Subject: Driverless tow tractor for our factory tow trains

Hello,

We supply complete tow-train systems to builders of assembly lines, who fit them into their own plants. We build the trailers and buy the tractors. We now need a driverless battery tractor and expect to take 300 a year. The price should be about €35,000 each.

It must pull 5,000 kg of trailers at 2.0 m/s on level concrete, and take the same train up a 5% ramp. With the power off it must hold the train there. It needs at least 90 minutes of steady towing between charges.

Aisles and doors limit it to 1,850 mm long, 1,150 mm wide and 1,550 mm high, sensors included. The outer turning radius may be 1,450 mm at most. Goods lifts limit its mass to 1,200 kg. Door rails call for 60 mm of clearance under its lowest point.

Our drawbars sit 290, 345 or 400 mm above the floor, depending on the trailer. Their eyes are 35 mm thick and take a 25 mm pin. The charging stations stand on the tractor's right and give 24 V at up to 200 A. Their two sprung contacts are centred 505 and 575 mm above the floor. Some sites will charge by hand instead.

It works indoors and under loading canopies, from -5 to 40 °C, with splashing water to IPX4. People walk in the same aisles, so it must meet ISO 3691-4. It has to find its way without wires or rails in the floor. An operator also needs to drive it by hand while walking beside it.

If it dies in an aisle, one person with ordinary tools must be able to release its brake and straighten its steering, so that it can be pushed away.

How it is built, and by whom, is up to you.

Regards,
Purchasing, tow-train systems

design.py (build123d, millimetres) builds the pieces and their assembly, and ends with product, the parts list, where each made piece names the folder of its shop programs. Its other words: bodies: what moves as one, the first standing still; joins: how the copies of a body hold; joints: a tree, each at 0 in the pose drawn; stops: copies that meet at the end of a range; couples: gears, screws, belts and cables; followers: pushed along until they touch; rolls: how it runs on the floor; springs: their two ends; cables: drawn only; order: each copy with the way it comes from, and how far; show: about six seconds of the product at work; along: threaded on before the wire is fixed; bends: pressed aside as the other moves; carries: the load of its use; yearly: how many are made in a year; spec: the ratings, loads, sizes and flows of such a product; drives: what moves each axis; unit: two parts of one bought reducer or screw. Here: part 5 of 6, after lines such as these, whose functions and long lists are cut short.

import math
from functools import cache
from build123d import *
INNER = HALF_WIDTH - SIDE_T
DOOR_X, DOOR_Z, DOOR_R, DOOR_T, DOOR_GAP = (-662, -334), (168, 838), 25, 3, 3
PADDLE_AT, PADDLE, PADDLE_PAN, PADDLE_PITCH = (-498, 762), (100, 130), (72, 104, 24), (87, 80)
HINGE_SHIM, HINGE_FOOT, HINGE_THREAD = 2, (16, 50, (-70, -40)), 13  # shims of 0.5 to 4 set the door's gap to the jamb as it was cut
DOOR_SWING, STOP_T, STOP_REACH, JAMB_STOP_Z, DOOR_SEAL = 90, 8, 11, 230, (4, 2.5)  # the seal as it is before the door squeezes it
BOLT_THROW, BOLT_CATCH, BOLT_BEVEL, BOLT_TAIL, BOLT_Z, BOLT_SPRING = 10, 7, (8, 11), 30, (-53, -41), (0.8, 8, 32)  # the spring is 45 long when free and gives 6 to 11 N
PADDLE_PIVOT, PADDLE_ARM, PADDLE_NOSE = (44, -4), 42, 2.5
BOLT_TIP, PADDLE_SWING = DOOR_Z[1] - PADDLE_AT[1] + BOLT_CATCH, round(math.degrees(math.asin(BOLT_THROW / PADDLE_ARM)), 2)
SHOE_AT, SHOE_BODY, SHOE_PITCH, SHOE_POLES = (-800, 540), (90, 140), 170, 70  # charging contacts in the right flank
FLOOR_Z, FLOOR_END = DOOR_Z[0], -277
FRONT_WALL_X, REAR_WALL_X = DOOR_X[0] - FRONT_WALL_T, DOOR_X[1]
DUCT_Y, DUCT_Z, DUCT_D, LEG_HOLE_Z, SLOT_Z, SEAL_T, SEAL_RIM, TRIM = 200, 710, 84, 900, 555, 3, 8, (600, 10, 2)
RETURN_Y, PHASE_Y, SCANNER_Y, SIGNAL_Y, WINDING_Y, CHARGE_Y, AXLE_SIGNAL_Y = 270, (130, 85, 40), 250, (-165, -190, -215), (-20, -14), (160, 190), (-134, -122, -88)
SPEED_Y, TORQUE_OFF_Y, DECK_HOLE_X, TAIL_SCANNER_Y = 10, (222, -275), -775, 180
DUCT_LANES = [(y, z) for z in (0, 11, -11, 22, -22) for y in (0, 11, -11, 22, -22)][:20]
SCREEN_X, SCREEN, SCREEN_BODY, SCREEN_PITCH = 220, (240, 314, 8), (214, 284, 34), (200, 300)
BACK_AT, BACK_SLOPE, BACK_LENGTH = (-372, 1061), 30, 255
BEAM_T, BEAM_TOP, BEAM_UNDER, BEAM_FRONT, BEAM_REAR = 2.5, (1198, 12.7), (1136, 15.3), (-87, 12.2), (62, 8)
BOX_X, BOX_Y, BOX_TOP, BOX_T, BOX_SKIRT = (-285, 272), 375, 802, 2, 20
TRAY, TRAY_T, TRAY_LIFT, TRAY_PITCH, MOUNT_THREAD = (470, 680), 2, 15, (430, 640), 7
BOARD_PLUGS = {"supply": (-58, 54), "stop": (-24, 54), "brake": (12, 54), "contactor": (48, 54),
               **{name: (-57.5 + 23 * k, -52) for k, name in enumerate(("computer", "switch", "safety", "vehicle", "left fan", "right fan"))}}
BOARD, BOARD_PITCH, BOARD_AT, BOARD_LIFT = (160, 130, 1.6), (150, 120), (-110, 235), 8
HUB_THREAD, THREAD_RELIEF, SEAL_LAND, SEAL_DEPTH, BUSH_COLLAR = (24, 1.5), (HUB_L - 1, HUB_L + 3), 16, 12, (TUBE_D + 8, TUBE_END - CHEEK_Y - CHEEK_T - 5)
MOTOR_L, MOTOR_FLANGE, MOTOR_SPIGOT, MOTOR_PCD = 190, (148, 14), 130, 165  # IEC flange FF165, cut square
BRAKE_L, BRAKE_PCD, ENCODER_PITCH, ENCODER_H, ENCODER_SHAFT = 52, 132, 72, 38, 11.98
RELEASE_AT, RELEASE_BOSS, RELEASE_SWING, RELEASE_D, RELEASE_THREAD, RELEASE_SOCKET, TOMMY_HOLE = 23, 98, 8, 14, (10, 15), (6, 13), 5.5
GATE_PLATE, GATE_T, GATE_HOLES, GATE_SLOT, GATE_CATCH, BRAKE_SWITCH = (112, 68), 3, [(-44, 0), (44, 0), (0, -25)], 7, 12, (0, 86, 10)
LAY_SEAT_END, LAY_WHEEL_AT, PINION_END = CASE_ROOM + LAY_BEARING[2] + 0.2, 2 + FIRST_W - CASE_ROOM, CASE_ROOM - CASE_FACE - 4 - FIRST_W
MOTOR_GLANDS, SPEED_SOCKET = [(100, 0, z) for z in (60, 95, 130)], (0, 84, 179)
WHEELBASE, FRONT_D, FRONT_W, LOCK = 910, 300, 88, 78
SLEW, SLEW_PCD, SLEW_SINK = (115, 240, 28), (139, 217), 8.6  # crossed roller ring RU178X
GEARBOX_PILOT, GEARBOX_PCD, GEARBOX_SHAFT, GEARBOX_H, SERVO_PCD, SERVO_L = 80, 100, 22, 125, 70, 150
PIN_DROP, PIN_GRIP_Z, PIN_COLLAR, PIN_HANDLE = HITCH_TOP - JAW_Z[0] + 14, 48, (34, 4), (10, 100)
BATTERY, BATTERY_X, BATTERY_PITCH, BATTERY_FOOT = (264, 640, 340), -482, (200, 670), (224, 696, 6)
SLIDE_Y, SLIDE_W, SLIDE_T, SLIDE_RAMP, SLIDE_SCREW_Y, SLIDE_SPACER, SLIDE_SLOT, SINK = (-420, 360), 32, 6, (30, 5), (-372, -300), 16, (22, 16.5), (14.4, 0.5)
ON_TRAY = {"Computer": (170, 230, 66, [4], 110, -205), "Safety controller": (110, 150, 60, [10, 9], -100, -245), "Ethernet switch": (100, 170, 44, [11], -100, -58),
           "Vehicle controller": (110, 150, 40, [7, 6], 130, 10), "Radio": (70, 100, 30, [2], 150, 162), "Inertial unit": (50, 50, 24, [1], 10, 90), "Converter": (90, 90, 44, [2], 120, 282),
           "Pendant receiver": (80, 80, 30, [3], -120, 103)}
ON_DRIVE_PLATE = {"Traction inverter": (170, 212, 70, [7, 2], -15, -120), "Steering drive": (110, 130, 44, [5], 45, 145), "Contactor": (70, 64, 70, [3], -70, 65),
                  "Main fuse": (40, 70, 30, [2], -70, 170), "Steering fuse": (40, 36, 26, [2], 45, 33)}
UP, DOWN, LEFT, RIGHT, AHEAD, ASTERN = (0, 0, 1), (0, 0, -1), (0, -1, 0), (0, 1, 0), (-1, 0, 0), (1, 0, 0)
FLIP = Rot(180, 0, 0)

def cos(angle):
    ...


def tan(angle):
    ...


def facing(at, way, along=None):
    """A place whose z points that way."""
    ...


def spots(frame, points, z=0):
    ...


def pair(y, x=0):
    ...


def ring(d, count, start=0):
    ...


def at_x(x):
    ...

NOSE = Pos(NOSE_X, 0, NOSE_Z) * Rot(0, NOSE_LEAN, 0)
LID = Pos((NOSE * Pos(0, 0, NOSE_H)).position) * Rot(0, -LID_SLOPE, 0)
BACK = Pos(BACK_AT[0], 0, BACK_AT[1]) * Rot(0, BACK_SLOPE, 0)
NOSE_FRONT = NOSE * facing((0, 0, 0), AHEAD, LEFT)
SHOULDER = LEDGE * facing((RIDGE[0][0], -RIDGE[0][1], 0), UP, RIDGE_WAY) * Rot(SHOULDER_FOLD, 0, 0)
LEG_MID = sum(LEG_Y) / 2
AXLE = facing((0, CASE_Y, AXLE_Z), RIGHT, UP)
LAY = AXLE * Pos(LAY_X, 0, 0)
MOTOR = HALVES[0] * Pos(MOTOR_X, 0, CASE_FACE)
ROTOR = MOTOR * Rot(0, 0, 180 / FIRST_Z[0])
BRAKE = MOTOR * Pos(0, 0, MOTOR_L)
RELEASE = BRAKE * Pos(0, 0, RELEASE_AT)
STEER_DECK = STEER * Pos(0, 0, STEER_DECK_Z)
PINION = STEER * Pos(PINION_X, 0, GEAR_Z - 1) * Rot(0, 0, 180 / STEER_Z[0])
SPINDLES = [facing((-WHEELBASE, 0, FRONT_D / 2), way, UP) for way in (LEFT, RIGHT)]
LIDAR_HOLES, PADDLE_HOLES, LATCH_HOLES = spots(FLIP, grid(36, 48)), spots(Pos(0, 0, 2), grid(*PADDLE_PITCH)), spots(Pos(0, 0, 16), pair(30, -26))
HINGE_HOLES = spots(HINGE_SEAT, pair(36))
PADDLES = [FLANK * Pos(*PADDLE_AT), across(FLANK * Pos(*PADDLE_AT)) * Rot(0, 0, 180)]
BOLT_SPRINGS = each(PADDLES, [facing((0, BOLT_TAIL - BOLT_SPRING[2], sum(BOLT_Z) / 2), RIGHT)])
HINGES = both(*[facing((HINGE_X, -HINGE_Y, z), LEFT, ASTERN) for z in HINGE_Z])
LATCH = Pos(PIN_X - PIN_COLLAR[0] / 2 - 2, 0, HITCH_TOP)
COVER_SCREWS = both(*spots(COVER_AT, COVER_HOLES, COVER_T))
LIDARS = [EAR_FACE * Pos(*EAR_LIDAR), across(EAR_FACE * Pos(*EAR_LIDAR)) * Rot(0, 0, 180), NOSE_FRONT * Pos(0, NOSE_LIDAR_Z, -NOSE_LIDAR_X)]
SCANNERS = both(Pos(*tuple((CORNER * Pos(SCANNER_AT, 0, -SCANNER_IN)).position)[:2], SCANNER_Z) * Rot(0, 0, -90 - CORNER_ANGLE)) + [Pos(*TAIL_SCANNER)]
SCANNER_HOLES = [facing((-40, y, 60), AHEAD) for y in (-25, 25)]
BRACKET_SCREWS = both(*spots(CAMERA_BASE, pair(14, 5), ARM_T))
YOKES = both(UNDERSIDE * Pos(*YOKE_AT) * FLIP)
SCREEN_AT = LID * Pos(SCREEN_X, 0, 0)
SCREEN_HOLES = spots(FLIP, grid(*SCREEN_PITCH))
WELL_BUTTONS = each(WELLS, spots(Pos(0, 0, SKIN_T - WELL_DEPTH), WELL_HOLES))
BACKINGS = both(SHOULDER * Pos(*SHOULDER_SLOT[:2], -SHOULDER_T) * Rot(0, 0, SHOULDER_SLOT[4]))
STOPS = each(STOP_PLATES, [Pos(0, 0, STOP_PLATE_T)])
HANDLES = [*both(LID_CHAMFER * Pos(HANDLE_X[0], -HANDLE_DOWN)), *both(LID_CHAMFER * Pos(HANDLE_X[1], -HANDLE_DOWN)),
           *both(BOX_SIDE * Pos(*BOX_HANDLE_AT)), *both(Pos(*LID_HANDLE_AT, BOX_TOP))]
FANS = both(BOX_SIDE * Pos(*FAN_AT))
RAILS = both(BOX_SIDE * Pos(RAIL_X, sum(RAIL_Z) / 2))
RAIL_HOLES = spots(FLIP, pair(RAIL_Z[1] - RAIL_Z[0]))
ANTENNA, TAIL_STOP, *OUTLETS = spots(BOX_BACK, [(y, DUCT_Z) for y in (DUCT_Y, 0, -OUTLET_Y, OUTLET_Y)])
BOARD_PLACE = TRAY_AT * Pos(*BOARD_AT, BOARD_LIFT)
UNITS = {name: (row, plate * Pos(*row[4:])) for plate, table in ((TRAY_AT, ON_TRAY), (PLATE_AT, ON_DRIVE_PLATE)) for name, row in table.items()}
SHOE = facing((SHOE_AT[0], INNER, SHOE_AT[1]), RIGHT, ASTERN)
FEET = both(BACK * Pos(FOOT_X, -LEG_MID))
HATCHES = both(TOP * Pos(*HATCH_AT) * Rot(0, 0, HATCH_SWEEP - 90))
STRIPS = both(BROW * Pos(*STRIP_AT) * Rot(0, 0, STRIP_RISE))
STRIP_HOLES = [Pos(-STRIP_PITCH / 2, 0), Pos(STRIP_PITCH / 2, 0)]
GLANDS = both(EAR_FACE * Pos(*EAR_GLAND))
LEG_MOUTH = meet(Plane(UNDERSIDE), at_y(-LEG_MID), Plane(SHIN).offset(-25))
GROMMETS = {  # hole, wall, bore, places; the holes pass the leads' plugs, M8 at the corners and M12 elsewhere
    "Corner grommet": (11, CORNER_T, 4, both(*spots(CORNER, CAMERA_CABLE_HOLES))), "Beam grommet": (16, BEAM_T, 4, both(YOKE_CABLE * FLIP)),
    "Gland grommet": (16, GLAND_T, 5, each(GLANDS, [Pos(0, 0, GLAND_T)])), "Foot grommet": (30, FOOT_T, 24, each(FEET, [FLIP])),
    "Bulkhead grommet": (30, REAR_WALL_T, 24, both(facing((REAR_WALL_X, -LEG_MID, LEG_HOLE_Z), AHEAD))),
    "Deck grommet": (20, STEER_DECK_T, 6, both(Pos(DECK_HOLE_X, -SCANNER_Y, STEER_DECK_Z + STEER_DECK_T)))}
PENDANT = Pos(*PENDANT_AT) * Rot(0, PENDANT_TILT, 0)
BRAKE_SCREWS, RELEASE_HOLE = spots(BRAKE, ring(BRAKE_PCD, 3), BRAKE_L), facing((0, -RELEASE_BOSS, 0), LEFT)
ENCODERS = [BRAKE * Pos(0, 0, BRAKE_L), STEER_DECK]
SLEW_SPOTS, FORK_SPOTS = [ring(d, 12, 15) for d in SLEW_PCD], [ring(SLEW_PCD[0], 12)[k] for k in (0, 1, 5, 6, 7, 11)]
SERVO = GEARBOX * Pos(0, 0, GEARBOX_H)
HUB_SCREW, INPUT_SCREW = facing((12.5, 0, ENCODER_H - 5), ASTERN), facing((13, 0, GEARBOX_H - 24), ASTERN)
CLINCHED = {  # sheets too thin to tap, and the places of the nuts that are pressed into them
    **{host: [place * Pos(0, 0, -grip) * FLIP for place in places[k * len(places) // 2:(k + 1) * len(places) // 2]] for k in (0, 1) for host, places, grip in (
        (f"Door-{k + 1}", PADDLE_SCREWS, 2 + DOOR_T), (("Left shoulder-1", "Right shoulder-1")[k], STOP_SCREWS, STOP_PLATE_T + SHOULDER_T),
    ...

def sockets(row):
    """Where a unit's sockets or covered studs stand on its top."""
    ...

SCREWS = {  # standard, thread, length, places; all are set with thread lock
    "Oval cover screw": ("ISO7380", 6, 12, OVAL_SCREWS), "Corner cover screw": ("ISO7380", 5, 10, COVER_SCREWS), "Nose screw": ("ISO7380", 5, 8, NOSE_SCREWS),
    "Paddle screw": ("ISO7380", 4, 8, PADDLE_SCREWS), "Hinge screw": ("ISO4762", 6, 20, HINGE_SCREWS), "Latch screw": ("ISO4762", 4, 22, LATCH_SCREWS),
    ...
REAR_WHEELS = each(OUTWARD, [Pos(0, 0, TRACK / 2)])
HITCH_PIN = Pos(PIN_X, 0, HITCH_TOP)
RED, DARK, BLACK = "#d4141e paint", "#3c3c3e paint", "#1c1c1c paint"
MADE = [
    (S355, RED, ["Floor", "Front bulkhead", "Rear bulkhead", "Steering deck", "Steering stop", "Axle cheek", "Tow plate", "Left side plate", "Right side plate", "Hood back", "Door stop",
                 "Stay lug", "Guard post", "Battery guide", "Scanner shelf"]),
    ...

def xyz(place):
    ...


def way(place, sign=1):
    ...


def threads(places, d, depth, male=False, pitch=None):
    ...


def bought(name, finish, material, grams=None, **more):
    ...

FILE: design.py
def parts_of(name, finish, material, **grams):
    """The pieces of one bought unit, with their masses."""
    return {piece.replace("_", " "): bought(name, finish, material, mass) for piece, mass in grams.items()}


PANEL_THREAD = threads([Location()], 22, 14, True, 1)
pieces = {name: {"folder": name.lower().replace(" ", "_"), "material": material, "finish": finish} for material, finish, names in MADE for name in names}
pieces |= {name: {"bought": f"{standard} M{d}x{length}", "finish": "blackened steel" if name in ("Corner cover screw", "Nose screw", "Wheel bolt", "Box lid screw", "Pivot screw", "Camera arm screw", "Bracket screw", "Yoke screw", "Gland screw") else "zinc steel"}
           for name, (standard, d, length, _) in SCREWS.items()}
pieces |= {name: {"bought": standard} for name, standard in {
    "Case dowel": "ISO2338 8x24", "Clinch nut": "CLINCH M4", "Board standoff": f"STANDOFF M3x{BOARD_LIFT + TRAY_T}", "Front axle nut": "ISO7040 M20", "Front axle washer": "ISO7089 M20",
    "Layshaft bearing inner ring": "BEARING 6205", "Layshaft bearing outer ring": "BEARING 6205"}.items()}
pieces |= {
    **parts_of("bevel differential gearbox, 900 N m", "steel", "steel", Differential_cage=3900, Planet_bevels=500, Side_gear=350),
    **parts_of("taper roller bearing 32009, 45 x 75 x 20", "steel", "steel", Differential_bearing_cone=200, Differential_bearing_cup=140),
    **parts_of("double-row taper roller bearing 40 x 74 x 40, sealed", "steel", "steel", Hub_bearing_cone=390, Hub_bearing_cup=310),
    **parts_of("taper roller bearing 32005, 25 x 47 x 15", "steel", "steel", Front_bearing_cone=65, Front_bearing_cup=50),
    **parts_of("crossed roller slewing bearing RU178X, 115 x 240 x 28, sealed", "steel", "steel", Slewing_bearing_inner_ring=2900, Slewing_bearing_outer_ring=3900),
    **parts_of("AC traction motor 24 V 3500 W, 2600 rpm, 13 N m rated, 36 N m peak, IP54, with winding temperature sensor and speed sensor bearing", "aluminium", "aluminium", Traction_motor_stator=17000, Traction_motor_rotor=6500),
    **parts_of("spring-applied brake 24 V 40 W, 32 N m, with hand release and release monitoring switch", "blackened steel", "steel", Brake_body=4600, Brake_disc=450, Release_yoke=200),  # 830 N m at the axle; 6 t on 5% asks 560
    **parts_of("two-channel safety encoder 24 V, hollow shaft 12 with keyway, spring stator coupling", "black plastic", "aluminium", Traction_encoder=180, Traction_encoder_hub=30),
    **parts_of("two-channel absolute encoder 24 V, hollow shaft 12 with keyway, spring stator coupling", "black plastic", "aluminium", Steering_encoder=180, Steering_encoder_hub=30),
    **parts_of("planetary gearbox 90, 40:1, 110 N m", "aluminium", "steel", Steering_gearbox_housing=2400, Steering_gearbox_output=1300, Steering_gearbox_input=200),
    **parts_of("servo motor 24 V 400 W, 3000 rpm, 1.27 N m, with encoder, 1.5 N m holding brake and hex socket for hand winding", BLACK, "aluminium", Steering_motor_stator=1400, Steering_motor_rotor=450),
    **parts_of("concealed weld-on hinge, 90 degrees", "zinc steel", "steel", Hinge_bracket=260, Hinge_leaf=25),
    **parts_of("spring bolt latch, 10 throw, with finger knob", "zinc steel", "zinc", Latch_case=130, Latch_bolt=35),
    **parts_of("paddle slam latch with lock and gasket, 100 x 130", "chrome", "stainless steel", Paddle_pan=380, Paddle_handle=130, Door_bolt=60, Bolt_spring=1),
    "Stay bush": bought("bonded rubber bush 12 x 40 x 36 with steel sleeves", "black rubber", "steel", 130),
    "Battery spacer": bought("steel spacer 9 x 16 x 6", "zinc steel", "steel"), "Camera spacer": bought("spacer 6.4 x 14 x 25", "black anodised aluminium", "aluminium"),
    "Rear rim": bought("wheel with solid tyre 15 x 4.5-8, rim 3.00D-8", "#141414 paint", "steel", 7000), "Rear tyre": bought("wheel with solid tyre 15 x 4.5-8, rim 3.00D-8", "#222222 rubber", "rubber", 10500),
    "Front rim": bought("wheel with solid tyre 3.50-5", BLACK, "steel", 3400), "Front tyre": bought("wheel with solid tyre 3.50-5", "#222222 rubber", "rubber", 5600),
    "Oil plug": bought("magnetic plug M12 x 1.75; the upper one breathes", "zinc steel", "steel", threads=threads([Location()], 12, 12, True)),
    "Layshaft key": bought("parallel key DIN 6885 A 8 x 7 x 20", "steel", "steel"), "Motor key": bought("parallel key DIN 6885 A 6 x 6 x 20", "steel", "steel"),
    "Hub key": bought("parallel key DIN 6885 A 10 x 8 x 32", "steel", "steel"), "Steering key": bought("parallel key DIN 6885 A 6 x 6 x 28", "steel", "steel"),
    "Encoder key": bought("parallel key DIN 6885 A 4 x 4 x 16", "steel", "steel"), "Spindle seal": bought("lip seal 12 x 22 x 7", "black rubber", "rubber NBR"),
    "Input seal": bought("lip seal 25 x 40 x 7", "black rubber", "rubber NBR"), "Hub seal": bought("lip seal 46 x 62 x 8", "black rubber", "rubber NBR"),
    "Front seal": bought("lip seal 32 x 47 x 7", "black rubber", "rubber NBR"), "Pinion washer": bought("large washer ISO 7093 M8", "zinc steel", "steel"),
    "Differential shim": bought("shim DIN 988 60 x 75, picked for the bearings' preload", "steel", "steel"), "Wheel shim": bought("shim DIN 988 25 x 35, picked for the bearings' play and to fill the fork", "steel", "steel"),
    "Hub nut": bought("self-locking axle nut M24 x 1.5", "zinc steel", "steel", threads=threads([Pos(0, 0, 12)], HUB_THREAD[0], 12, False, HUB_THREAD[1])),
    "Pin handle": bought("centre-grooved pin ISO 8742 10 x 100", "zinc steel", "steel"),
    "Lid gasket": bought("self-adhesive hollow EPDM D-seal 8 x 6.5", "black rubber", "rubber EPDM"), "Sill gasket": bought("self-adhesive hollow EPDM D-seal 8 x 8", "black rubber", "rubber EPDM"),
    **{name: bought("self-adhesive EPDM lip seal", "black rubber", "rubber EPDM") for name in ("Seam seal", "Nose seal")}, "Door seal": bought("self-adhesive EPDM lip seal for a gap of 2 to 4", "black rubber", "rubber EPDM"),
    "Edge trim": bought("edge trim clip with a steel core, for 8 plate", "black rubber", "rubber EPDM"),
    "Hub washer": bought("hardened washer DIN 6340 M24, 25 x 60 x 8", "blackened steel", "steel"), "Circlip": bought("circlip DIN 472 74 x 2.5", "blackened steel", "spring steel", flexible=True),
    "Hub cap": bought("hub cap 66", "#1a1a1a plastic", "PA6"), "Axle bush": bought("half of a split rubber bush 90 x 110 x 25", "black rubber", "rubber NR"),
    "Side sensor": bought("infrared distance sensor 24 V, 12 mm, with square bezel", "#b01018 plastic", "PA6"),
    "Speaker": bought("waterproof speaker 8 ohm 10 W with adhesive gasket", "black plastic", "ABS", 150),
    "Ball stud": bought("ball stud 6 with M4 thread", "zinc steel", "steel", threads=threads([FLIP], 4, 5, True)), "Stud socket": bought("rubber socket for a ball stud 6", "black rubber", "rubber EPDM"),
    "Recessed handle": bought("snap-in recessed handle 110 x 44 with gasket", "#242424 plastic", "PA6"),
    "Touchscreen": bought("touchscreen 13 inch, 24 V 15 W, IP65 front", "#6a6a6e plastic", "aluminium", 2100),
    **{f"{colour} button": bought(f"push button 22 mm, 24 V, {colour.lower()}", finish, "PC", 35, threads=PANEL_THREAD)
       for colour, finish in (("Red", "#e01010 plastic"), ("Grey", "#505050 plastic"), ("Green", "#10c020 plastic"))},
    "Power button": bought("stainless push button 22 mm, 24 V", "chrome", "stainless steel", 45, threads=PANEL_THREAD),
    "Key switch": bought("key switch 22 mm, 24 V, with key", "chrome", "zinc", 70, threads=PANEL_THREAD),
    "Emergency stop": bought("emergency stop button 22 mm, 40 head, two channels", "#f0d020 plastic", "PA6", 50, threads=PANEL_THREAD),
    "Emergency stop head": bought("emergency stop button 22 mm, 40 head, two channels", "#e01818 plastic", "PA6", 15),
    "Panel nut": bought("panel nut M22 x 1", "zinc steel", "brass", threads=threads([Pos(0, 0, 4)], 22, 4, False, 1)),
    "Safety scanner": bought("safety laser scanner 24 V 6 W, 270 degrees", "#303030 plastic", "aluminium", 800, threads=threads(SCANNER_HOLES, 6, 11)),
    "Depth camera": bought("wide-angle depth camera 24 V 4 W with M8 plug", "#262626 plastic", "aluminium", 260, threads=threads([facing((7, 0, 0), ASTERN)], 6, 14)),
    "Lidar": bought("3D dome lidar 24 V 7 W with M12 plug", "aluminium", "aluminium", 250, threads=threads(LIDAR_HOLES, 3, 6)),
    "Lidar dome": bought("3D dome lidar 24 V 7 W with M12 plug", "#141828 plastic", "PC", 30),
    "Light strip": bought("LED light bar 24 V 5 W", "#e4e0e0 plastic", "PC", threads=threads([hole * Pos(0, 0, -BEAM_T) for hole in STRIP_HOLES], 4, 8)),
    **{f"Pendant {piece}": bought("radio hand pendant with its own cell, enabling switch and stop", finish, "ABS", grams)
       for piece, finish, grams in (("head", "#d4141e plastic", 350), ("display", "#202020 plastic", None), ("grip", "#222222 plastic", 250))},
    "Pendant receiver": bought("safety radio receiver 24 V 3 W, two stop channels and CAN", "yellow plastic", "PC", 250),
    "Pendant clip": bought("spring steel tool clip for a grip of 38, coated", "#c01018 plastic", "spring steel", flexible=True),
    "Filter fan": bought("snap-in filter fan 120, 24 V 3 W, IP54, blowing in, 18 m3/h through its outlet filter", "#262626 plastic", "ABS", 220),
    "Outlet filter": bought("snap-in outlet filter 120, IP54", "#262626 plastic", "ABS", 90), "Box rail": bought("bow handle 12 x 154", BLACK, "steel", threads=threads(RAIL_HOLES, 6, 12)),

    "Antenna": bought("puck antenna for WLAN, 5G and the pendant", "black plastic", "ASA", 90, threads=PANEL_THREAD), "Cable duct": bought("slit rubber multi-cable grommet 84 with membrane", "black rubber", "rubber EPDM"),
    "Tray mount": bought("rubber mount 20 x 15, M6 stud and thread", "black rubber", "steel", 22, threads=threads([Location()], 6, 10, True) + threads([Pos(0, 0, TRAY_LIFT)], 6, MOUNT_THREAD)),
    **{name: bought(f"slit rubber grommet for a hole of {hole} in {wall} sheet", "black rubber", "rubber EPDM") for name, (hole, wall, *_) in GROMMETS.items()},
    "Computer": bought("fanless computer 24 V 60 W", "aluminium", "aluminium", 2600), "Safety controller": bought("safety controller 24 V 8 W", "yellow plastic", "PC", 600),
    "Ethernet switch": bought("Ethernet switch 24 V 10 W with powered M12 ports", DARK, "aluminium", 800), "Vehicle controller": bought("vehicle controller 24 V 6 W, CAN", BLACK, "aluminium", 600),
    "Radio": bought("WLAN and 5G router 24 V 6 W", DARK, "aluminium", 300), "Inertial unit": bought("inertial measuring unit 24 V 1 W", "orange plastic", "aluminium", 70),
    "Converter": bought("isolated DC converter 24 V to 24 V 300 W", "aluminium", "aluminium", 600), "Traction inverter": bought("AC traction inverter 24 V 450 A with safe torque off and terminal cover", BLACK, "aluminium", 2900),
    "Steering drive": bought("servo drive 24 V 60 A peak with safe torque off", BLACK, "aluminium", 650), "Contactor": bought("line contactor 24 V 400 A with mirror contact, 100 ohm precharge resistor and terminal cover", "black plastic", "PA6", 650),
    "Main fuse": bought("slow fuse 300 A in its covered holder", "black plastic", "PA6", 160), "Steering fuse": bought("fuse 60 A in its covered holder", "black plastic", "PA6", 50),
    "Battery": bought("LiFePO4 battery 24 V 270 Ah in a steel case, with BMS protection, thermistor, fuse, key input, handles and 350 A plug", "#2c4a78 paint", "steel", 100000),
    "Charging shoe": bought("side charging contact block 24 V 200 A with gasket", "copper", "PA6", 1200)}
for name, tapped in {
        "Traction motor stator": threads(spots(Pos(0, 0, MOTOR_L), ring(BRAKE_PCD, 3)), 6, 12), "Traction motor rotor": threads([Pos(0, 0, PINION_END + 0.5) * FLIP], 8, 18.5),
        "Brake body": threads(spots(Pos(0, 0, BRAKE_L), pair(ENCODER_PITCH)), 4, 8), "Slewing bearing inner ring": threads(spots(Pos(0, 0, SLEW[2]), SLEW_SPOTS[0]), 8, SLEW[2]),
        "Steering gearbox housing": threads(spots(Pos(0, 0, GEARBOX_H), ring(SERVO_PCD, 4, 45)), 5, 12), "Hinge bracket": threads(HINGE_HOLES, 6, HINGE_THREAD),
        "Traction encoder hub": threads([HUB_SCREW], 4, 4.5), "Steering encoder hub": threads([HUB_SCREW], 4, 4.5), "Steering gearbox input": threads([INPUT_SCREW], 4, 6),
        "Release yoke": threads([RELEASE_HOLE], RELEASE_THREAD[0], 16), "Touchscreen": threads(SCREEN_HOLES, 4, 6.8), "Release lever": threads([Pos(0, 0, -3)], RELEASE_THREAD[0], RELEASE_THREAD[1] - 3, True)}.items():
    pieces[name]["threads"] = tapped


def copies(name, *numbers):
    """Copies by their numbers; with none given, all screws of that name or the only copy."""
    return [f"{name}-{k}" for k in numbers or range(1, len(SCREWS[name][3]) + 1 if name in SCREWS else 2)]


def named(*names, k=1):
    return [f"{name}-{k}" for name in names]


def step(names, direction=None, travel=60, **more):
    names = [names] if isinstance(names, str) else names
    return {"put": names, **({"from": way(direction) if isinstance(direction, Location) else list(direction), "travel": travel} if direction else {}), **more}


def drive(name, *numbers, then=()):
    """The steps that turn screws in, one for each direction; then is the further way out."""
    _, _, length, places = SCREWS[name]
    steps = {}
    for k in numbers or range(1, len(places) + 1):
        steps.setdefault(tuple(way(places[k - 1])), []).append(f"{name}-{k}")
    return [step(names, path=[xyz(Vector(out) * (length + 1)), *then]) if then else step(names, out, length + 1) for out, names in steps.items()]


def singly(name, places, travel, sign=1, first=1):
    return [step(f"{name}-{k}", way(place, sign), travel) for k, place in enumerate(places, first)]


def group(name, *steps):
    return {"group": name, "steps": list(steps)}


def nuts(host):
    return [f"Clinch nut-{k}" for k, name in enumerate([name for name, places in CLINCHED.items() for _ in places], 1) if name == host]


def clinched(host, inward=False):
    """The steps that take a sheet and press its nuts in; under a lid's chamfer they come from the middle, on an offset anvil."""
    further = lambda place: [[0, -place.position.Y, 0], way(place, -100)] * inward
    return [step(host), *[step(name, path=[way(place, 4), *further(place)]) for name, place in zip(nuts(host), CLINCHED[host])]]


SIDES = ((1, "Left", LEFT), (2, "Right", RIGHT))
bodies = {
    "frame": ["Floor-1"],
    **{f"{side.lower()} wheel": [f"{side} half shaft-1", *named("Side gear", "Hub bearing cone", "Hub key", "Wheel hub", "Hub washer", "Hub nut", "Hub cap", "Rear rim", "Rear tyre", k=k),
                                 *copies("Wheel bolt", *range(5 * k - 4, 5 * k + 1))] for k, side, _ in SIDES},
    "differential": [*named("Differential cage", "Planet bevels", "Final wheel"), *copies("Final wheel screw"), *copies("Differential bearing cone", 1, 2)],
    "layshaft": [*named("Layshaft", "Layshaft key", "Lay wheel"), *copies("Layshaft bearing inner ring", 1, 2)],
    "traction rotor": [*named("Traction motor rotor", "Motor pinion", "Pinion washer", "Pinion screw", "Brake disc", "Traction encoder hub", "Encoder key", "Encoder set screw"), *copies("Motor key", 1, 2)],
    "fork": [*named("Fork crown", "Steering gear", "Slewing bearing outer ring", "Encoder spindle", "Steering encoder hub", "Front axle", "Front axle washer", "Front axle nut"),
             *named("Encoder key", "Encoder set screw", k=2), *copies("Spindle screw"), *copies("Fork leg", 1, 2), *copies("Fork screw"), *copies("Slewing ring screw"), *copies("Front bearing cone", 1, 2), *copies("Wheel spacer", 1, 2), *copies("Wheel shim", 1, 2, 3), "Distance sleeve-1"],
    "front wheel": [*named("Front rim", "Front tyre"), *copies("Front bearing cup", 1, 2), *copies("Front seal", 1, 2)],
    "steering pinion": named("Steering pinion", "Steering key", "Pinion set screw", "Steering gearbox output"),
    "steering rotor": named("Steering motor rotor", "Steering gearbox input", "Coupling set screw"),
    **{f"{side.lower()} door": [*named("Door", "Paddle pan", "Bolt spring", k=k), *copies("Hinge leaf", 2 * k - 1, 2 * k),
                                *copies("Paddle screw", *range(4 * k - 3, 4 * k + 1)), *nuts(f"Door-{k}")] for k, side, _ in SIDES},
    **{f"{side.lower()} {body}": [f"{piece}-{k}"] for k, side, _ in SIDES for body, piece in (("paddle", "Paddle handle"), ("bolt", "Door bolt"))},
    "brake release": named("Release yoke", "Release lever"), "hitch bolt": ["Latch bolt-1"], "hitch pin": named("Hitch pin", "Pin handle")}

WELDS = [  # MIG fillets; TIG on the skin, ground flush
    ("Floor-1", [*named("Front bulkhead", "Rear bulkhead", "Belly pan"), *copies("Battery guide", 1, 2)]), ("Front bulkhead-1", ["Steering deck-1"]),
    ("Steering deck-1", [*copies("Steering stop", 1, 2), *copies("Guard post", 1, 2), *named("Left corner plate", "Right corner plate")]),
    ("Rear bulkhead-1", named("Rear deck", "Hood back")), ("Tow plate-1", named("Rear deck", "Stay lug", "Scanner shelf")), ("Scanner shelf-1", ["Guard post-3"]), ("Hood back-1", ["Rear sill-1"]),
    *[weld for k, side, _ in SIDES for weld in (
        (f"{side} side plate-1", [*named("Floor", "Front bulkhead", "Rear bulkhead", "Steering deck", "Rear deck", "Tow plate", "Hood back", f"{side} corner plate", f"{side} shoulder"), f"Wheel liner-{k}", *copies("Door stop", k, k + 2)]),
        (f"Axle cheek-{k}", [*named("Rear bulkhead", "Tow plate", "Rear deck"), f"Wheel liner-{k}"]), (f"{side} shoulder-1", [*named(f"{side} corner plate", "Hood back", "Rear sill"), f"Slot backing-{k}"]),
        (f"{side} gantry leg-1", named("Leg foot", "Leg cheek", "Beam floor", k=k)), (f"Leg cheek-{k}", named("Leg foot", "Beam floor", k=k)), (f"{side} beam-1", named("Beam floor", "Ear", k=k)),
        (f"Ear-{k}", [f"Beam floor-{k}"]), (f"{side} axle tube-1", [f"Tube flange-{k}"]), (f"Door-{k}", copies("Hinge leaf", 2 * k - 1, 2 * k)))],
    ("Left beam-1", ["Right beam-1"]), ("Beam floor-1", ["Beam floor-2"]), ("Left gantry leg-1", ["Pendant holder-1"]), ("Fork crown-1", copies("Fork leg", 1, 2)),
    ("Hitch plate-1", [*copies("Hitch jaw", 1, 2, 3), "Top jaw-1"]), ("Box body-1", named("Box front", "Box rear")),
    ("Nose-1", [*named("Recess panel", "Lidar bracket"), *copies("Screw pocket", *range(1, 7))])]
HANDLE_HOSTS = ["Front lid-1"] * 2 + ["Rear lid-1"] * 2 + ["Box body-1"] * 2 + ["Box lid-1"] * 2
joins = [
    *[[a, b, "weld"] for a, others in WELDS for b in others],
    *[join for k, side, _ in SIDES for join in (
        [f"Differential bearing cone-{k}", "Differential cage-1", "press"], [f"Layshaft bearing inner ring-{k}", "Layshaft-1", "press"], [f"Hub bearing cone-{k}", f"{side} half shaft-1", "press"],
        [f"Wheel hub-{k}", f"{side} half shaft-1", "press"], [f"Hub seal-{k}", f"{side} axle tube-1", "press"], [f"Hub cap-{k}", f"Wheel hub-{k}", "press"], [f"Front bearing cup-{k}", "Front rim-1", "press"], [f"Front seal-{k}", "Front rim-1", "press"],
        [f"Case dowel-{k}", "Motor case-1", "press"], [f"Side sensor-{k}", f"{side} side plate-1", "glue"], [f"Speaker-{k}", "Nose-1", "glue"], [f"Lid gasket-{k}", f"{side} shoulder-1", "glue"],
        [f"Door seal-{k}", f"{side} side plate-1", "glue"], [f"Stay bush-{k}", "Torque stay-1", "press"], [f"Button well-{k}", "Front lid-1", "glue"], [f"Filter fan-{k}", "Box body-1", "snap"],
        [f"Corner gasket-{k}", f"Corner cover-{k}", "glue"], [f"Outlet filter-{k}", "Box rear-1", "snap"], [f"Cable duct-{k}", "Rear bulkhead-1", "snap"])],
    ["Lay wheel-1", "Layshaft-1", "press"], ["Input seal-1", "Traction motor stator-1", "press"], ["Pin handle-1", "Hitch pin-1", "press"], ["Pendant clip-1", "Pendant grip-1", "clamp"], ["Pendant display-1", "Pendant head-1", "glue"],
    ["Nose seal-1", "Nose-1", "glue"], ["Lidar gasket-1", "Nose-1", "glue"], ["Spindle seal-1", "Steering plate-1", "press"],
    ["Seam seal-1", "Front lid-1", "glue"], ["Sill gasket-1", "Rear sill-1", "glue"], ["Front cable seal-1", "Front bulkhead-1", "glue"], ["Rear cable seal-1", "Rear bulkhead-1", "glue"], ["Edge trim-1", "Front bulkhead-1", "clamp"],
    *[[nut, host, "press"] for host in CLINCHED for nut in nuts(host)], *[[standoff, "Electronics tray-1", "press"] for standoff in copies("Board standoff", 1, 2, 3, 4)],
    *[[f"Recessed handle-{k}", host, "snap"] for k, host in enumerate(HANDLE_HOSTS, 1)],
    *[[f"{grommet}-{j}", host, "snap"] for k, side, _ in SIDES for grommet, j, host in (
        ("Corner grommet", 2 * k - 1, f"{side} corner plate-1"), ("Corner grommet", 2 * k, f"{side} corner plate-1"), ("Beam grommet", k, f"Beam floor-{k}"), ("Gland grommet", k, f"Gland plate-{k}"),
        ("Foot grommet", k, f"Leg foot-{k}"), ("Bulkhead grommet", k, "Rear bulkhead-1"), ("Deck grommet", k, "Steering deck-1"))],
    *[join for k in range(1, 9) for join in ([f"Ball stud-{k}", f"Stud socket-{k}", "snap"], [f"Stud socket-{k}", "Left shoulder-1" if k < 5 else "Right shoulder-1", "snap"])]]


def hinge(name, on, at, axis, **more):
    return {"name": name, "type": "hinge", "on": on, "moves": name, "at": xyz(at), "axis": list(axis), **more}


def bolt(name, on, at, back, **more):
    return {"name": name, "type": "slide", "on": on, "moves": name, "at": xyz(at), "axis": list(back), "range": [0, BOLT_THROW], **more}


joints = [
    hinge("left wheel", "frame", REAR_WHEELS[0], LEFT), hinge("right wheel", "frame", REAR_WHEELS[1], LEFT), {**hinge("differential", "frame", AXLE, LEFT), "name": "traction"},
    hinge("layshaft", "frame", LAY, LEFT), hinge("traction rotor", "frame", MOTOR, LEFT),
    {**hinge("fork", "frame", STEER_DECK, UP, range=[-LOCK, LOCK]), "name": "steering"},
    hinge("front wheel", "fork", SPINDLES[0], LEFT),
    hinge("steering pinion", "frame", PINION, UP), hinge("steering rotor", "frame", SERVO, UP),
    *[joint for k, side, _ in SIDES for joint in (
        hinge(f"{side.lower()} door", "frame", HINGES[2 * k - 2], (DOWN, UP)[k - 1], range=[0, DOOR_SWING], after={f"{side.lower()} paddle": PADDLE_SWING}, holds_by=[f"Door bolt-{k}", f"{side} side plate-1"]),
        hinge(f"{side.lower()} paddle", f"{side.lower()} door", PADDLES[k - 1] * Pos(0, *PADDLE_PIVOT), (AHEAD, ASTERN)[k - 1], range=[0, PADDLE_SWING], holds_by="hand"),
        bolt(f"{side.lower()} bolt", f"{side.lower()} door", BOLT_SPRINGS[k - 1], DOWN))],
    hinge("brake release", "frame", RELEASE, DOWN, range=[0, RELEASE_SWING], holds_by=named("Release yoke", "Brake body")),  # the brake's own springs bring it back
    bolt("hitch bolt", "frame", LATCH, AHEAD, holds_by=named("Latch bolt", "Latch case")),
    {"name": "hitch pin", "type": "slide", "on": "frame", "moves": "hitch pin", "at": xyz(HITCH_PIN), "axis": list(UP), "range": [0, PIN_DROP], "comes_out": True, "holds_by": "hand", "after": {"hitch bolt": BOLT_THROW}}]

NOSE_WAY, LID_WAY, OUT_OF_BOX, OUT_OF_BAY = way(NOSE_FRONT), way(LID), [[0, 0, 230], [700, 0, 0]], [0, -800, 0]
order = [
    # chassis, welded in a fixture
    step("Floor-1"), step(copies("Battery guide", 1, 2), UP), step(named("Front bulkhead", "Rear bulkhead"), UP), step("Steering deck-1", AHEAD), step([*copies("Steering stop", 1, 2), *copies("Guard post", 1, 2)], DOWN),
    step(copies("Axle cheek", 1, 2), ASTERN), group("tow plate", step("Tow plate-1"), step(named("Stay lug", "Scanner shelf"), AHEAD), step("Guard post-3", DOWN)), step("@tow plate", ASTERN, 180),
    step("Rear deck-1", UP), step("Hood back-1", BACK), step("Belly pan-1", DOWN),
    *[s for k, side, out in SIDES for s in (step(f"Wheel liner-{k}", out), step(f"{side} side plate-1", out), step(f"{side} corner plate-1", out, 200),
                                            group(f"shoulder {k}", *clinched(f"{side} shoulder-1"), step(f"Slot backing-{k}", way(BACKINGS[k - 1], -1), 10)), step(f"@shoulder {k}", UP), step(copies("Door stop", k, k + 2), out))],
    step("Rear sill-1", LID),
    # rubber parts, once the chassis is painted
    step("Front cable seal-1", path=[[40, 0, 0], OUT_OF_BAY]), step("Rear cable seal-1", path=[[-40, 0, 0], OUT_OF_BAY]), step("Edge trim-1", path=[[0, 0, 15], [60, 0, 0], [0, 0, -100], OUT_OF_BAY]),
    *singly("Deck grommet", GROMMETS["Deck grommet"][3], 20), step(copies("Bulkhead grommet", 1, 2), path=[[-60, 0, 0], [0, 0, -200], OUT_OF_BAY]),
    step("Charging shoe-1", path=[[0, -SHOE.position.Y, 0], [-600, 0, 0]]), *drive("Shoe screw"),
    # drive axle
    group("differential", step([*named("Differential cage", "Planet bevels"), *copies("Side gear", 1, 2)]), step("Final wheel-1", LEFT, 100), *drive("Final wheel screw"),
          *[step(named("Differential bearing cone", "Differential bearing cup", k=k), out, 25) for k, _, out in SIDES]),
    group("layshaft", step("Layshaft-1"), step("Layshaft key-1", UP, 10), step("Lay wheel-1", LEFT),
          *[step(named("Layshaft bearing inner ring", "Layshaft bearing outer ring", k=k), out, 20) for k, _, out in SIDES]),
    group("gear set", step("@differential"), step("@layshaft", UP, 100)),
    group("motor", step(named("Traction motor stator", "Traction motor rotor")), step("Input seal-1", RIGHT), step(copies("Motor key", 1, 2), xyz(Plane(ROTOR).x_dir), 10), step("Motor pinion-1", RIGHT, 30),
          step("Pinion washer-1", RIGHT, 5), *drive("Pinion screw")),
    group("stay", step("Torque stay-1"), step(copies("Stay bush", 1, 2), RIGHT, 30)),
    *[group(f"tube {k}", step(f"{side} axle tube-1"), step(f"Tube flange-{k}", (RIGHT, LEFT)[k - 1], 25)) for k, side, _ in SIDES],
    group("axle", step("Motor case-1"), step(copies("Case dowel", 1, 2), RIGHT, 20), step("@motor", LEFT, 70),
          *[s for k, (x, y) in enumerate(ring(100, 4, 45), 1) for s in drive("Motor screw", k, then=[xyz((MOTOR * Pos(x, y)).position - MOTOR.position)])], step("@gear set", RIGHT, 100), step("Cover case-1", RIGHT, 100),
          *drive("Case screw"), step(copies("Oil plug", 1, 2, 3), RIGHT, 15), step("@stay", RIGHT, 20), *drive("Stay screw", 1), step(named("Brake body", "Brake disc", "Release yoke"), LEFT, 90), *drive("Brake screw"),
          step("Encoder key-1", xyz(Plane(ROTOR).x_dir), 10), step(named("Traction encoder", "Traction encoder hub"), LEFT, 40), *drive("Encoder screw", 1, 2), *drive("Encoder set screw", 1),
          *[s for k, side, out in SIDES for s in (
              step(f"Differential shim-{k}", out, 20), step(f"@tube {k}", out, 20), *drive("Tube screw", *range(6 * k - 5, 6 * k + 1)), step(f"Hub seal-{k}", out, 70), step(f"{side} half shaft-1", out, 480),
              step(named("Hub bearing cone", "Hub bearing cup", k=k), out, 110), step(f"Circlip-{k}", out), step(f"Hub key-{k}", UP, 10), step(f"Wheel hub-{k}", out), step(f"Hub washer-{k}", out, 25),
              step(f"Hub nut-{k}", out, 20), step(f"Hub cap-{k}", out, 25), step(f"Axle bush-{2 * k - 1}", UP))]),
    step("@axle", DOWN, 500), step(copies("Axle bush", 2, 4), DOWN), step(copies("Axle cap", 1, 2), DOWN), *drive("Axle cap bolt"), *drive("Stay screw", 2), step("Release lever-1", ASTERN, 260),
    step("Release gate-1", ASTERN, 10), *drive("Gate screw"), *[step(f"Axle hatch-{k}", path=[xyz(Vector(out) * 8), [-163, 0, 0], [0, 0, -450]]) for k, _, out in SIDES], *drive("Axle hatch screw"),
    *[step(named("Rear rim", "Rear tyre", k=k), out, 130) for k, _, out in SIDES], *drive("Wheel bolt"),
    *[step(f"Flank rail-{k}", out) for k, _, out in SIDES], *drive("Flank rail screw"),
    # steering
    group("front wheel", step(named("Front rim", "Front tyre")), step(named("Front bearing cone", "Front bearing cup"), LEFT, 30), step("Distance sleeve-1", RIGHT, 70), step("Wheel shim-3", RIGHT, 30),
          step(named("Front bearing cone", "Front bearing cup", k=2), RIGHT, 30),
          *[s for k, _, out in SIDES for s in (step(f"Front seal-{k}", out, 15), step(f"Wheel spacer-{k}", out, 20), step(f"Wheel shim-{k}", out, 5))]),
    group("fork", step("Fork crown-1"), step(copies("Fork leg", 1, 2), DOWN), step("Encoder spindle-1", UP, 20), *drive("Spindle screw"), step("Steering gear-1", UP, 110), *drive("Fork screw"),
          step(named("Slewing bearing inner ring", "Slewing bearing outer ring"), UP, 80), *drive("Slewing ring screw"), step("@front wheel", DOWN, 200), step("Front axle-1", LEFT, 170),
          step("Front axle washer-1", RIGHT, 35), step("Front axle nut-1", RIGHT, 30)),
    group("gearmotor", step(named("Steering gearbox housing", "Steering gearbox output", "Steering gearbox input")), step("Steering key-1", xyz(Plane(PINION).x_dir), 10), step("Steering pinion-1", DOWN, 45),
          *drive("Pinion set screw"), step(named("Steering motor stator", "Steering motor rotor"), UP, 35), *drive("Servo screw"), *drive("Coupling set screw", then=[xyz(Vector(ASTERN) * 35)])),
    group("drive plate", step("Drive plate-1"), step(named(*ON_DRIVE_PLATE), AHEAD, 10), *drive("Drive screw")), step("@drive plate", path=[[-5, 0, 0], [0, 0, 500]]), *drive("Drive plate screw"),
    group("steering", step("@fork"), step("Steering plate-1", UP, 70), *drive("Inner ring screw"), step("@gearmotor", UP, 80), *drive("Gearbox screw"), step("Pinion guard-1", AHEAD, 130), *drive("Guard screw"),
          step("Spindle seal-1", UP, 50), step("Encoder key-2", ASTERN, 10), step(named("Steering encoder", "Steering encoder hub"), UP, 40), *drive("Encoder screw", 3, 4), *drive("Encoder set screw", 2)),
    step("@steering", DOWN, 600), *drive("Deck screw"),
    # hitch and battery
    group("hitch", step("Hitch plate-1"), *singly("Hitch jaw", [at_x(0).location] * 3, 20), step("Top jaw-1", UP, 20)), step("@hitch", ASTERN), *drive("Hitch bolt"),
    group("hitch pin", step("Hitch pin-1"), step("Pin handle-1", LEFT, 70)), step("@hitch pin", UP, 200), step(named("Latch case", "Latch bolt"), LEFT, 70), *drive("Latch screw"),
    step(copies("Battery slide", 1, 2), LEFT, 800), *drive("Slide screw", then=[OUT_OF_BAY]), step(copies("Battery spacer", 1, 2, 3, 4), path=[[0, 0, 30], OUT_OF_BAY]), step("Battery-1", LEFT, 800),
    *[s for k, _, out in SIDES for s in drive("Battery screw", k, k + 2, then=[xyz(Vector(out) * 200)])],
    # gantry
    *[s for k, side, out in SIDES for s in (
        group(f"beam floor {k}", *clinched(f"Beam floor-{k}")), group(f"beam {k}", *clinched(f"{side} beam-1")),
        group(f"{side.lower()} wing", step(f"Leg foot-{k}"), step(f"{side} gantry leg-1", BACK, 20), step(f"Leg cheek-{k}", (RIGHT, LEFT)[k - 1], 20), step(f"@beam floor {k}", UP, 20),
              step(f"@beam {k}", UP, 70), step(f"Ear-{k}", out, 20)))],
    group("gantry", step("@left wing"), step("@right wing", RIGHT, 20), step("Pendant holder-1", LEFT, 20),
          *[step(f"Light strip-{k}", path=[way(light, -5), xyz((hatch * Pos(0, 0, -30)).position - (light * Pos(0, 0, -12)).position), way(hatch, 70)]) for k, light, hatch in zip((1, 2), STRIPS, HATCHES)], *drive("Light screw"),
          *singly("Beam hatch", HATCHES, 10), *drive("Hatch screw"), *singly("Gland plate", GLANDS, 5), *drive("Gland screw"),
          *singly("Gland grommet", GLANDS, 8), *singly("Beam grommet", YOKES, 8), *singly("Foot grommet", FEET, 20, -1),
          *[step(named("Lidar", "Lidar dome", k=k), LIDARS[k - 1], 20) for k in (1, 2)], *drive("Lidar screw", *range(1, 9)), *singly("Camera yoke", YOKES, 10), *drive("Yoke screw"),
          *singly("Depth camera", YOKES, 30, first=3), *drive("Pivot screw"), step("Pendant clip-1", ASTERN, 10), *drive("Clip screw")),
    step("@gantry", BACK, 30), *drive("Foot screw", then=[[0, 0, -70], [700, 0, 0]]),
    # rear box
    group("box rear", *clinched("Box rear-1")),
    group("box", step("Box body-1"), step("Box front-1", AHEAD, 10), step("@box rear", ASTERN, 10), *singly("Filter fan", FANS, 40), step(copies("Outlet filter", 1, 2), ASTERN, 20), *singly("Recessed handle", HANDLES[4:6], 25, first=5),
          *singly("Box rail", RAILS, 10), *drive("Rail screw"), step("Antenna-1", ASTERN, 20), step("Panel nut-12", AHEAD, 15)),
    step("@box", ASTERN, 620), *drive("Box screw", then=OUT_OF_BOX), step(copies("Cable duct", 1, 2), ASTERN, 70), step(copies("Tray mount", 1, 2, 3, 4), path=OUT_OF_BOX),
    group("tray", *clinched("Electronics tray-1"), step(copies("Board standoff", 1, 2, 3, 4), DOWN, 12), step(named(*ON_TRAY), UP, 10), *drive("Controller screw"), step("Relay board-1", UP, 10), *drive("Board screw")),
    step("@tray", path=[[0, 0, 200], [600, 0, 0]]), *drive("Tray screw", then=OUT_OF_BOX),
    step(named("Emergency stop", "Emergency stop head", k=3), ASTERN, 45), step("Panel nut-13", path=[[-40, 0, 0], [0, 0, 120], [600, 0, 0]]),
    group("box lid", *clinched("Box lid-1"), step(copies("Recessed handle", 7, 8), UP, 25)), step("@box lid", path=[[0, 0, 25], [600, 0, 0]]), *drive("Box lid screw"),
    step(named("Pendant head", "Pendant display", "Pendant grip"), path=[xyz(Plane(PENDANT).x_dir * 43), [7, 0, 80], [0, -150, 0]]),
    # scanners, cameras, buttons, doors and covers
    *[s for k, scanner in enumerate(SCANNERS, 1) for s in (
        group(f"scanner {k}", step(f"Scanner hanger-{k}"), step(f"Safety scanner-{k}", xyz(Plane(scanner).x_dir), 20), *drive("Scanner screw", 2 * k - 1, 2 * k), *drive("Jack screw", 2 * k - 1, 2 * k)),
        step(f"@scanner {k}", DOWN, 300), *drive("Hanger screw", 2 * k - 1, 2 * k), step(f"Scanner guard-{k}", DOWN), *drive("Post screw", 2 * k - 1, 2 * k))],
    *[s for k, side, out in SIDES for s in (
        group(f"camera {k}", step(f"{side} camera bracket-1"), step(f"Camera spacer-{k}", out, 20), step(f"Depth camera-{k}", out, 20), *drive("Camera arm screw", k)),
        step(f"@camera {k}", BRACKET_SCREWS[2 * k - 1], 20), *drive("Bracket screw", 2 * k - 1, 2 * k),
        group(f"stop {k}", step(f"Stop plate-{k}"), step(named("Emergency stop", "Emergency stop head", k=k), STOPS[k - 1], 45), step(f"Panel nut-{9 + k}", way(STOPS[k - 1], -1), 40)),
        step(f"@stop {k}", STOPS[k - 1], 45), *drive("Stop plate screw", 2 * k - 1, 2 * k),
        group(f"door {k}", *clinched(f"Door-{k}"), *[step(named("Hinge bracket", "Hinge leaf", k=j), (RIGHT, LEFT)[k - 1], 10) for j in (2 * k - 1, 2 * k)]),
        step(f"Door seal-{k}", out, 10), step(f"@door {k}", out, 90), step(copies("Hinge shim", 2 * k - 1, 2 * k), path=[xyz(Vector(out) * -160), [20, 0, 0], [0, 0, 900]]),
        *drive("Hinge screw", 4 * k - 3, 4 * k - 2, then=[[-25, 0, 0], [0, 0, -300]]),
        *drive("Hinge screw", 4 * k - 1, 4 * k, then=[[-120, 0, 0], xyz(Vector(out) * -160), [-600, 0, 0]]),
        step(named("Paddle pan", "Paddle handle", "Door bolt", "Bolt spring", k=k), path=[[0, 0, -15], xyz(Vector(out) * 70)],
             turn={"at": xyz(PADDLES[k - 1] * Pos(0, PADDLE[1] / 2)), "axis": list((AHEAD, ASTERN)[k - 1]), "angle": 25}), *drive("Paddle screw", *range(4 * k - 3, 4 * k + 1)),
        step(f"Side sensor-{k}", out, 40), step(f"Oval cover-{k}", out, 10),
        group(f"corner cover {k}", step(f"Corner cover-{k}"), step(f"Corner gasket-{k}", way(COVER_SCREWS[4 * k - 1], -1), 10)), step(f"@corner cover {k}", COVER_SCREWS[4 * k - 1], 10))],
    *drive("Oval cover screw"), *drive("Corner cover screw"), *singly("Corner grommet", GROMMETS["Corner grommet"][3], 10),
    step(named("Red button", "Grey button", "Green button", k=2), SHOULDER, 45), step(copies("Panel nut", 7, 8, 9), path=[way(SHOULDER, -40), [0, 170, 0], [0, 0, 400]]),
    group("nose lidar", step(named("Lidar", "Lidar dome", k=3)), step("Lidar gasket-1", NOSE_WAY, 35)),
    group("nose", step("Nose-1"), *[step(name, way(NOSE_FRONT, -1), 50) for name in ("Recess panel-1", *copies("Screw pocket", *range(1, 7)), "Lidar bracket-1")], step(copies("Speaker", 1, 2), way(NOSE_FRONT, -1), 20),
          step("@nose lidar", NOSE, 110), *drive("Lidar screw", 9, 10, 11, 12), step("Nose seal-1", NOSE_WAY, 130)),
    step("@nose", NOSE_WAY, 100), *drive("Nose screw"),
    # lids
    step(copies("Lid gasket", 1, 2), LID_WAY, 10), step("Sill gasket-1", LID_WAY, 10), step(copies("Stud socket", *range(1, 9)), LID_WAY, 15),
    group("rear lid", *clinched("Rear lid-1", True), step(copies("Ball stud", 3, 4, 7, 8), way(LID, -1), 8), *singly("Recessed handle", HANDLES[2:4], 25, first=3)), step("@rear lid", LID_WAY, 60),
    group("front lid", *clinched("Front lid-1", True), step("Seam seal-1", xyz(Plane(LID).x_dir), 40), step(copies("Ball stud", 1, 2, 5, 6), way(LID, -1), 8), *singly("Recessed handle", HANDLES[:2], 25), step(copies("Button well", 1, 2), way(LID, -1), 20),
          step([*named("Red button", "Grey button", "Green button", "Power button"), *copies("Key switch", 1, 2)], LID_WAY, 55), step(copies("Panel nut", *range(1, 7)), way(LID, -1), 40),
          step("Touchscreen-1", LID_WAY, 40), *drive("Screen screw")),
    step("@front lid", LID_WAY, 100)]


def cable(d, *corners, finish="black rubber"):
    """A cable along straight runs, rounded at each corner."""
    points = [Vector(p.position if isinstance(p, Location) else p) for p in corners]
    runs = [b - a for a, b in zip(points, points[1:])]
    wants = [0, *[4.5 * d * tan(u.get_angle(v) / 2) for u, v in zip(runs, runs[1:])], 0]
    shares = [min(1, 0.98 * run.length / max(wants[k] + wants[k + 1], 1)) for k, run in enumerate(runs)]
    backs = [want * min(shares[max(k - 1, 0):k + 1]) for k, want in enumerate(wants)]
    through = [(p, run.normalized()) for k, run in enumerate(runs) for p in (points[k] + run.normalized() * backs[k], points[k + 1] - run.normalized() * backs[k + 1])]
    return {"d": d, "finish": finish, "through": [["frame", xyz(p), xyz(along)] for k, (p, along) in enumerate(through) if k == 0 or (p - through[k - 1][0]).length > 3]}


def lead(place, *heights):
    return [(place * Pos(0, 0, z)).position for z in heights]


def port(name, k, clear=60):
    """A unit's socket, and a point clear of it."""
    row, place = UNITS[name]
    at = place * Pos(*sockets(row)[k])
    return lead(at, 0, LOOM_Z - at.position.Z if name in ON_TRAY else clear)


def header(name):
    at = BOARD_PLACE * Pos(*BOARD_PLUGS[name], BOARD[2] + 12)
    return lead(at, 0, LOOM_Z - at.position.Z)


def duct(side):
    """The next free lane from the rear box into the battery bay."""
    y, z = next(LANES[side])
    return [Vector(x, side * DUCT_Y + y, DUCT_Z + z) for x in (BOX_X[0] + 55, REAR_WALL_X - 50)]


def over(side):
    """On from a duct, over the front bulkhead."""
    run = duct(side)
    return [*run, *[Vector(FRONT_WALL_X + x, run[1].Y, run[1].Z - DUCT_Z + DOOR_Z[1] + 45) for x in (80, -60)]]


def slotted(side, y):
    """On from a duct, through a slot of the front bulkhead."""
    return [*duct(side), (FRONT_WALL_X + 70, y, SLOT_Z), (DECK_HOLE_X, y, SLOT_Z)]


def under_deck(y):
    return [*duct(1 if y > 0 else -1), (REAR_WALL_X - 60, y, SLOT_Z), (REAR_WALL_X + 120, y, SLOT_Z)]


def up_leg(side, shift):
    """On from a duct, through the rear bulkhead and up a gantry leg into the beam."""
    mouth = LEG_MOUTH + Vector(22, 0, 23)
    return [*duct(side), *[(p.X, side * (LEG_MID + shift), p.Z) for p in (Vector(REAR_WALL_X - 50, 0, LEG_HOLE_Z), *lead(FEET[0], (LEG_HOLE_Z - FEET[0].position.Z) / cos(BACK_SLOPE), 22), mouth)]]


def jumpers(buttons):
    return [cable(4, *lead(a, -40, -66), *lead(b, -66, -40)) for a, b in zip(buttons, buttons[1:])]


LOOM_Z, PLUG_X, PLUG_TOP = DUCT_Z + 30, BATTERY_X - 20, FLOOR_Z + SLIDE_T + BATTERY[2]
LANES = {side: iter(DUCT_LANES) for side in (-1, 1)}
PLUS, PHASE = "#b81414 rubber", "#e06a10 rubber"

# Electrics
#   Battery rail, 24 V, 130 A towing and 350 A for seconds: battery plug > main fuse 300 A > line contactor > traction inverter, 50 mm2 both ways; contactor > fuse 60 A > steering drive, 10 mm2.
#   100 ohm across the contactor precharge both drives, and pass 0.24 A at most. The first key switch has its own lead to the BMS, and wakes and shuts off the battery.
#   Charging rail, 24 V 200 A: contacts in the right flank > battery, 50 mm2 with 90 C insulation; the BMS keeps them dead until the tractor has docked. A socket behind the left door takes a charger's plug.
#   Control rail, 24 V 12 A, isolated: battery's fused auxiliary socket > converter > relay board, whose fuses feed computer 7.5 A, switch 5 A, safety controller 3 A, vehicle controller 5 A, fans 2 A, stop relays 5 A.
#   Traction motor: inverter 450 A by three phases of 50 mm2; its winding sensor and its speed sensor bearing each have a lead to the inverter. Brake: relay board, 1.7 A.
#   Steering motor, its encoder and holding brake: steering drive 60 A, by one hybrid lead. Both drives and the battery share the vehicle controller's CAN bus, whose leads feed the drives' logic.
#   Safety controller's inputs, two channels each: three emergency stops, three scanners, both encoders, pendant receiver, the second key switch (driverless or manual);
#   one each: side sensors, green reset buttons, and the brake's monitoring switch, which bars a start while the brake is held off by hand.
#   The tail scanner's field takes in the hitch and both sides behind the tyres, and must be clear for every start, in reverse and in tight turns; reverse is held to 0.3 m/s.
#   Its outputs: two channels of safe torque off to each drive, and three force-guided relays on the relay board. K1 and K2 in series feed the contactor; K3 behind them releases the brake once the motor holds torque.
#   The relays' break contacts and the contactor's mirror contact are read back before each start, so one welded contact is found and bars it.
#   A stop is of category 1: the inverter brakes on a ramp that the tyres bear, watched by the traction encoder; at standstill, or at once if the ramp is left, torque goes off and contactor and brake drop.
#   Switch, powered ports: three lidars, four cameras, radio. Computer: touchscreen. Vehicle controller: light strips, speakers, the other buttons, inertial unit, the pendant receiver's supply and commands.
#   Every lead of more than one core carries its own return. Nothing electric rides on the fork, so no cable crosses a joint.
cables = [
    cable(12, (PLUG_X + 25, 245, PLUG_TOP + 26), (PLUG_X + 25, 245, 930), port("Main fuse", 0)[1] + Vector(0, 0, 150), *port("Main fuse", 0)[::-1], finish=PLUS),
    cable(12, *port("Main fuse", 1, 110), *port("Contactor", 2, 70)[::-1], finish=PLUS),
    cable(12, *port("Contactor", 0), *port("Traction inverter", 4)[::-1], finish=PLUS),
    cable(12, (PLUG_X, 275, PLUG_TOP + 14), (PLUG_X - 30, 275, PLUG_TOP + 14), (FRONT_WALL_X + 40, RETURN_Y, SLOT_Z), (FRONT_WALL_X - 146, RETURN_Y, SLOT_Z), *port("Traction inverter", 0)[::-1]),
    *[cable(12, *[(p.X, p.Y, z) for p in lead(MOTOR * Pos(*gland), 0) for z in (p.Z, SLOT_Z)], (REAR_WALL_X - 50, MOTOR.position.Y - gland[2], SLOT_Z), (FRONT_WALL_X + 60, PHASE_Y[k], SLOT_Z),
            (FRONT_WALL_X - 146, PHASE_Y[k], SLOT_Z), *port("Traction inverter", k + 1)[::-1], finish=PHASE) for k, gland in enumerate(MOTOR_GLANDS)],
    *[cable(12, *lead(SHOE * Pos(*pole), -6, lane - INNER), *[(FRONT_WALL_X + x, lane, SLOT_Z) for x in (-55, 60)], *[(PLUG_X + x, lane, PLUG_TOP + 10) for x in (-40, 0)], finish=finish)
      for pole, lane, finish in zip(pair(SHOE_POLES), CHARGE_Y[::-1], (PLUS, "black rubber"))],
    cable(7, *port("Contactor", 0, 90), *port("Steering fuse", 0, 134)[::-1], finish=PLUS), cable(7, *port("Steering fuse", 1, 70), *port("Steering drive", 0, 52)[::-1], finish=PLUS),
    cable(7, *port("Traction inverter", 0, 100), *port("Steering drive", 1, 126)[::-1]),
    cable(10, *port("Steering drive", 2, 170), SERVO * Pos(100, 0, 105), SERVO * Pos(40, 0, 105), finish=PHASE),
    *[cable(d, *port(*socket), *duct(1), (PLUG_X + 20, y, DUCT_Z), (PLUG_X + 20, y, PLUG_TOP + 18)) for d, socket, y in ((8, ("Converter", 0), 195), (5, ("Vehicle controller", 5), 150))],
    cable(8, *port("Converter", 1), *header("supply")[::-1]),

    *[cable(6, *header(name), *port(*socket)[::-1]) for name, socket in (
        ("computer", ("Computer", 0)), ("switch", ("Ethernet switch", 0)), ("safety", ("Safety controller", 0)), ("stop", ("Safety controller", 1)), ("vehicle", ("Vehicle controller", 0)))],
    *[cable(5, *port(*a), *port(*b)[::-1], finish="#1e7a50 rubber") for a, b in (
        (("Computer", 1), ("Ethernet switch", 1)), (("Computer", 2), ("Vehicle controller", 1)), (("Ethernet switch", 2), ("Radio", 0)), (("Ethernet switch", 3), ("Safety controller", 2)),
        (("Vehicle controller", 2), ("Inertial unit", 0)), (("Vehicle controller", 12), ("Pendant receiver", 1)), (("Safety controller", 15), ("Pendant receiver", 0)))],
    *[cable(4, *port(*socket), *lead(ANTENNA * Pos(0, y), -38, -14)) for socket, y in ((("Radio", 1), -4), (("Pendant receiver", 2), 4))],
    cable(5, *header("contactor"), *over(1), port("Contactor", 1)[1] + Vector(0, 0, 110), *port("Contactor", 1)[::-1]),
    cable(5, *header("brake"), *under_deck(AXLE_SIGNAL_Y[0]), BRAKE * Pos(0, 140, 30), BRAKE * Pos(0, 75, 30)),
    cable(5, *port("Safety controller", 9), *under_deck(AXLE_SIGNAL_Y[1]), ENCODERS[0] * Pos(125, 0, 15), ENCODERS[0] * Pos(42, 0, 15)),
    cable(5, *port("Safety controller", 18), *under_deck(AXLE_SIGNAL_Y[2]), *lead(BRAKE * facing(BRAKE_SWITCH, RIGHT), 50, 0)),
    cable(6, *port("Safety controller", 16), *under_deck(TAIL_SCANNER_Y), (185, TAIL_SCANNER_Y, SLOT_Z), *[SCANNERS[2] * Pos(0, y, z) for y, z in ((120, 210), (20, 165), (20, 100))]),
    cable(5, *port("Safety controller", 17), *lead(TAIL_STOP, -90, -40)),
    cable(5, *port("Traction inverter", 5, 40), (FRONT_WALL_X - 126, WINDING_Y[0], SLOT_Z), (FRONT_WALL_X + 40, WINDING_Y[0], SLOT_Z), (REAR_WALL_X - 50, WINDING_Y[1], SLOT_Z), (REAR_WALL_X + 60, WINDING_Y[1], SLOT_Z),
          MOTOR * Pos(82, 90, 142), MOTOR * Pos(82, 22, 142)),
    cable(5, *port("Traction inverter", 8, 70), *[(x, SPEED_Y, SLOT_Z) for x in (FRONT_WALL_X - 156, REAR_WALL_X + 60)], *lead(MOTOR * facing(SPEED_SOCKET, RIGHT), 50, 0)),
    *[cable(5, *port("Safety controller", socket), *slotted(side, y), *port(*drive_input)[::-1])
      for socket, side, y, drive_input in zip((11, 12), (1, -1), TORQUE_OFF_Y, (("Traction inverter", 7, 40), ("Steering drive", 4, 45)))],
    cable(5, *port("Vehicle controller", 3), *slotted(-1, SIGNAL_Y[0]), *port("Traction inverter", 6, 40)[::-1]), cable(5, *port("Vehicle controller", 4), *slotted(-1, SIGNAL_Y[1]), *port("Steering drive", 3, 45)[::-1]),
    cable(5, *port("Safety controller", 10), *slotted(-1, SIGNAL_Y[2]), *[ENCODERS[1] * Pos(x, 0, z) for x, z in ((80, 70), (80, 15), (42, 15))]),
    cable(5, *port("Ethernet switch", 4), *over(1), *[LIDARS[2] * Pos(0, y, z) for y, z in ((-135, -80), (-135, 24), (-88, 24))]),
    cable(7, *port("Computer", 3), *over(-1), (FRONT_WALL_X - 150, -60, 760), *lead(SCREEN_AT, -120, -SCREEN_BODY[2])),  # with a service loop
    cable(6, *port("Vehicle controller", 10), *over(-1), (FRONT_WALL_X - 150, -235, 855), *lead(WELL_BUTTONS[1] * Pos(5, 0), -100, -40)), *jumpers([WELL_BUTTONS[k] for k in (1, 0, 5)]),
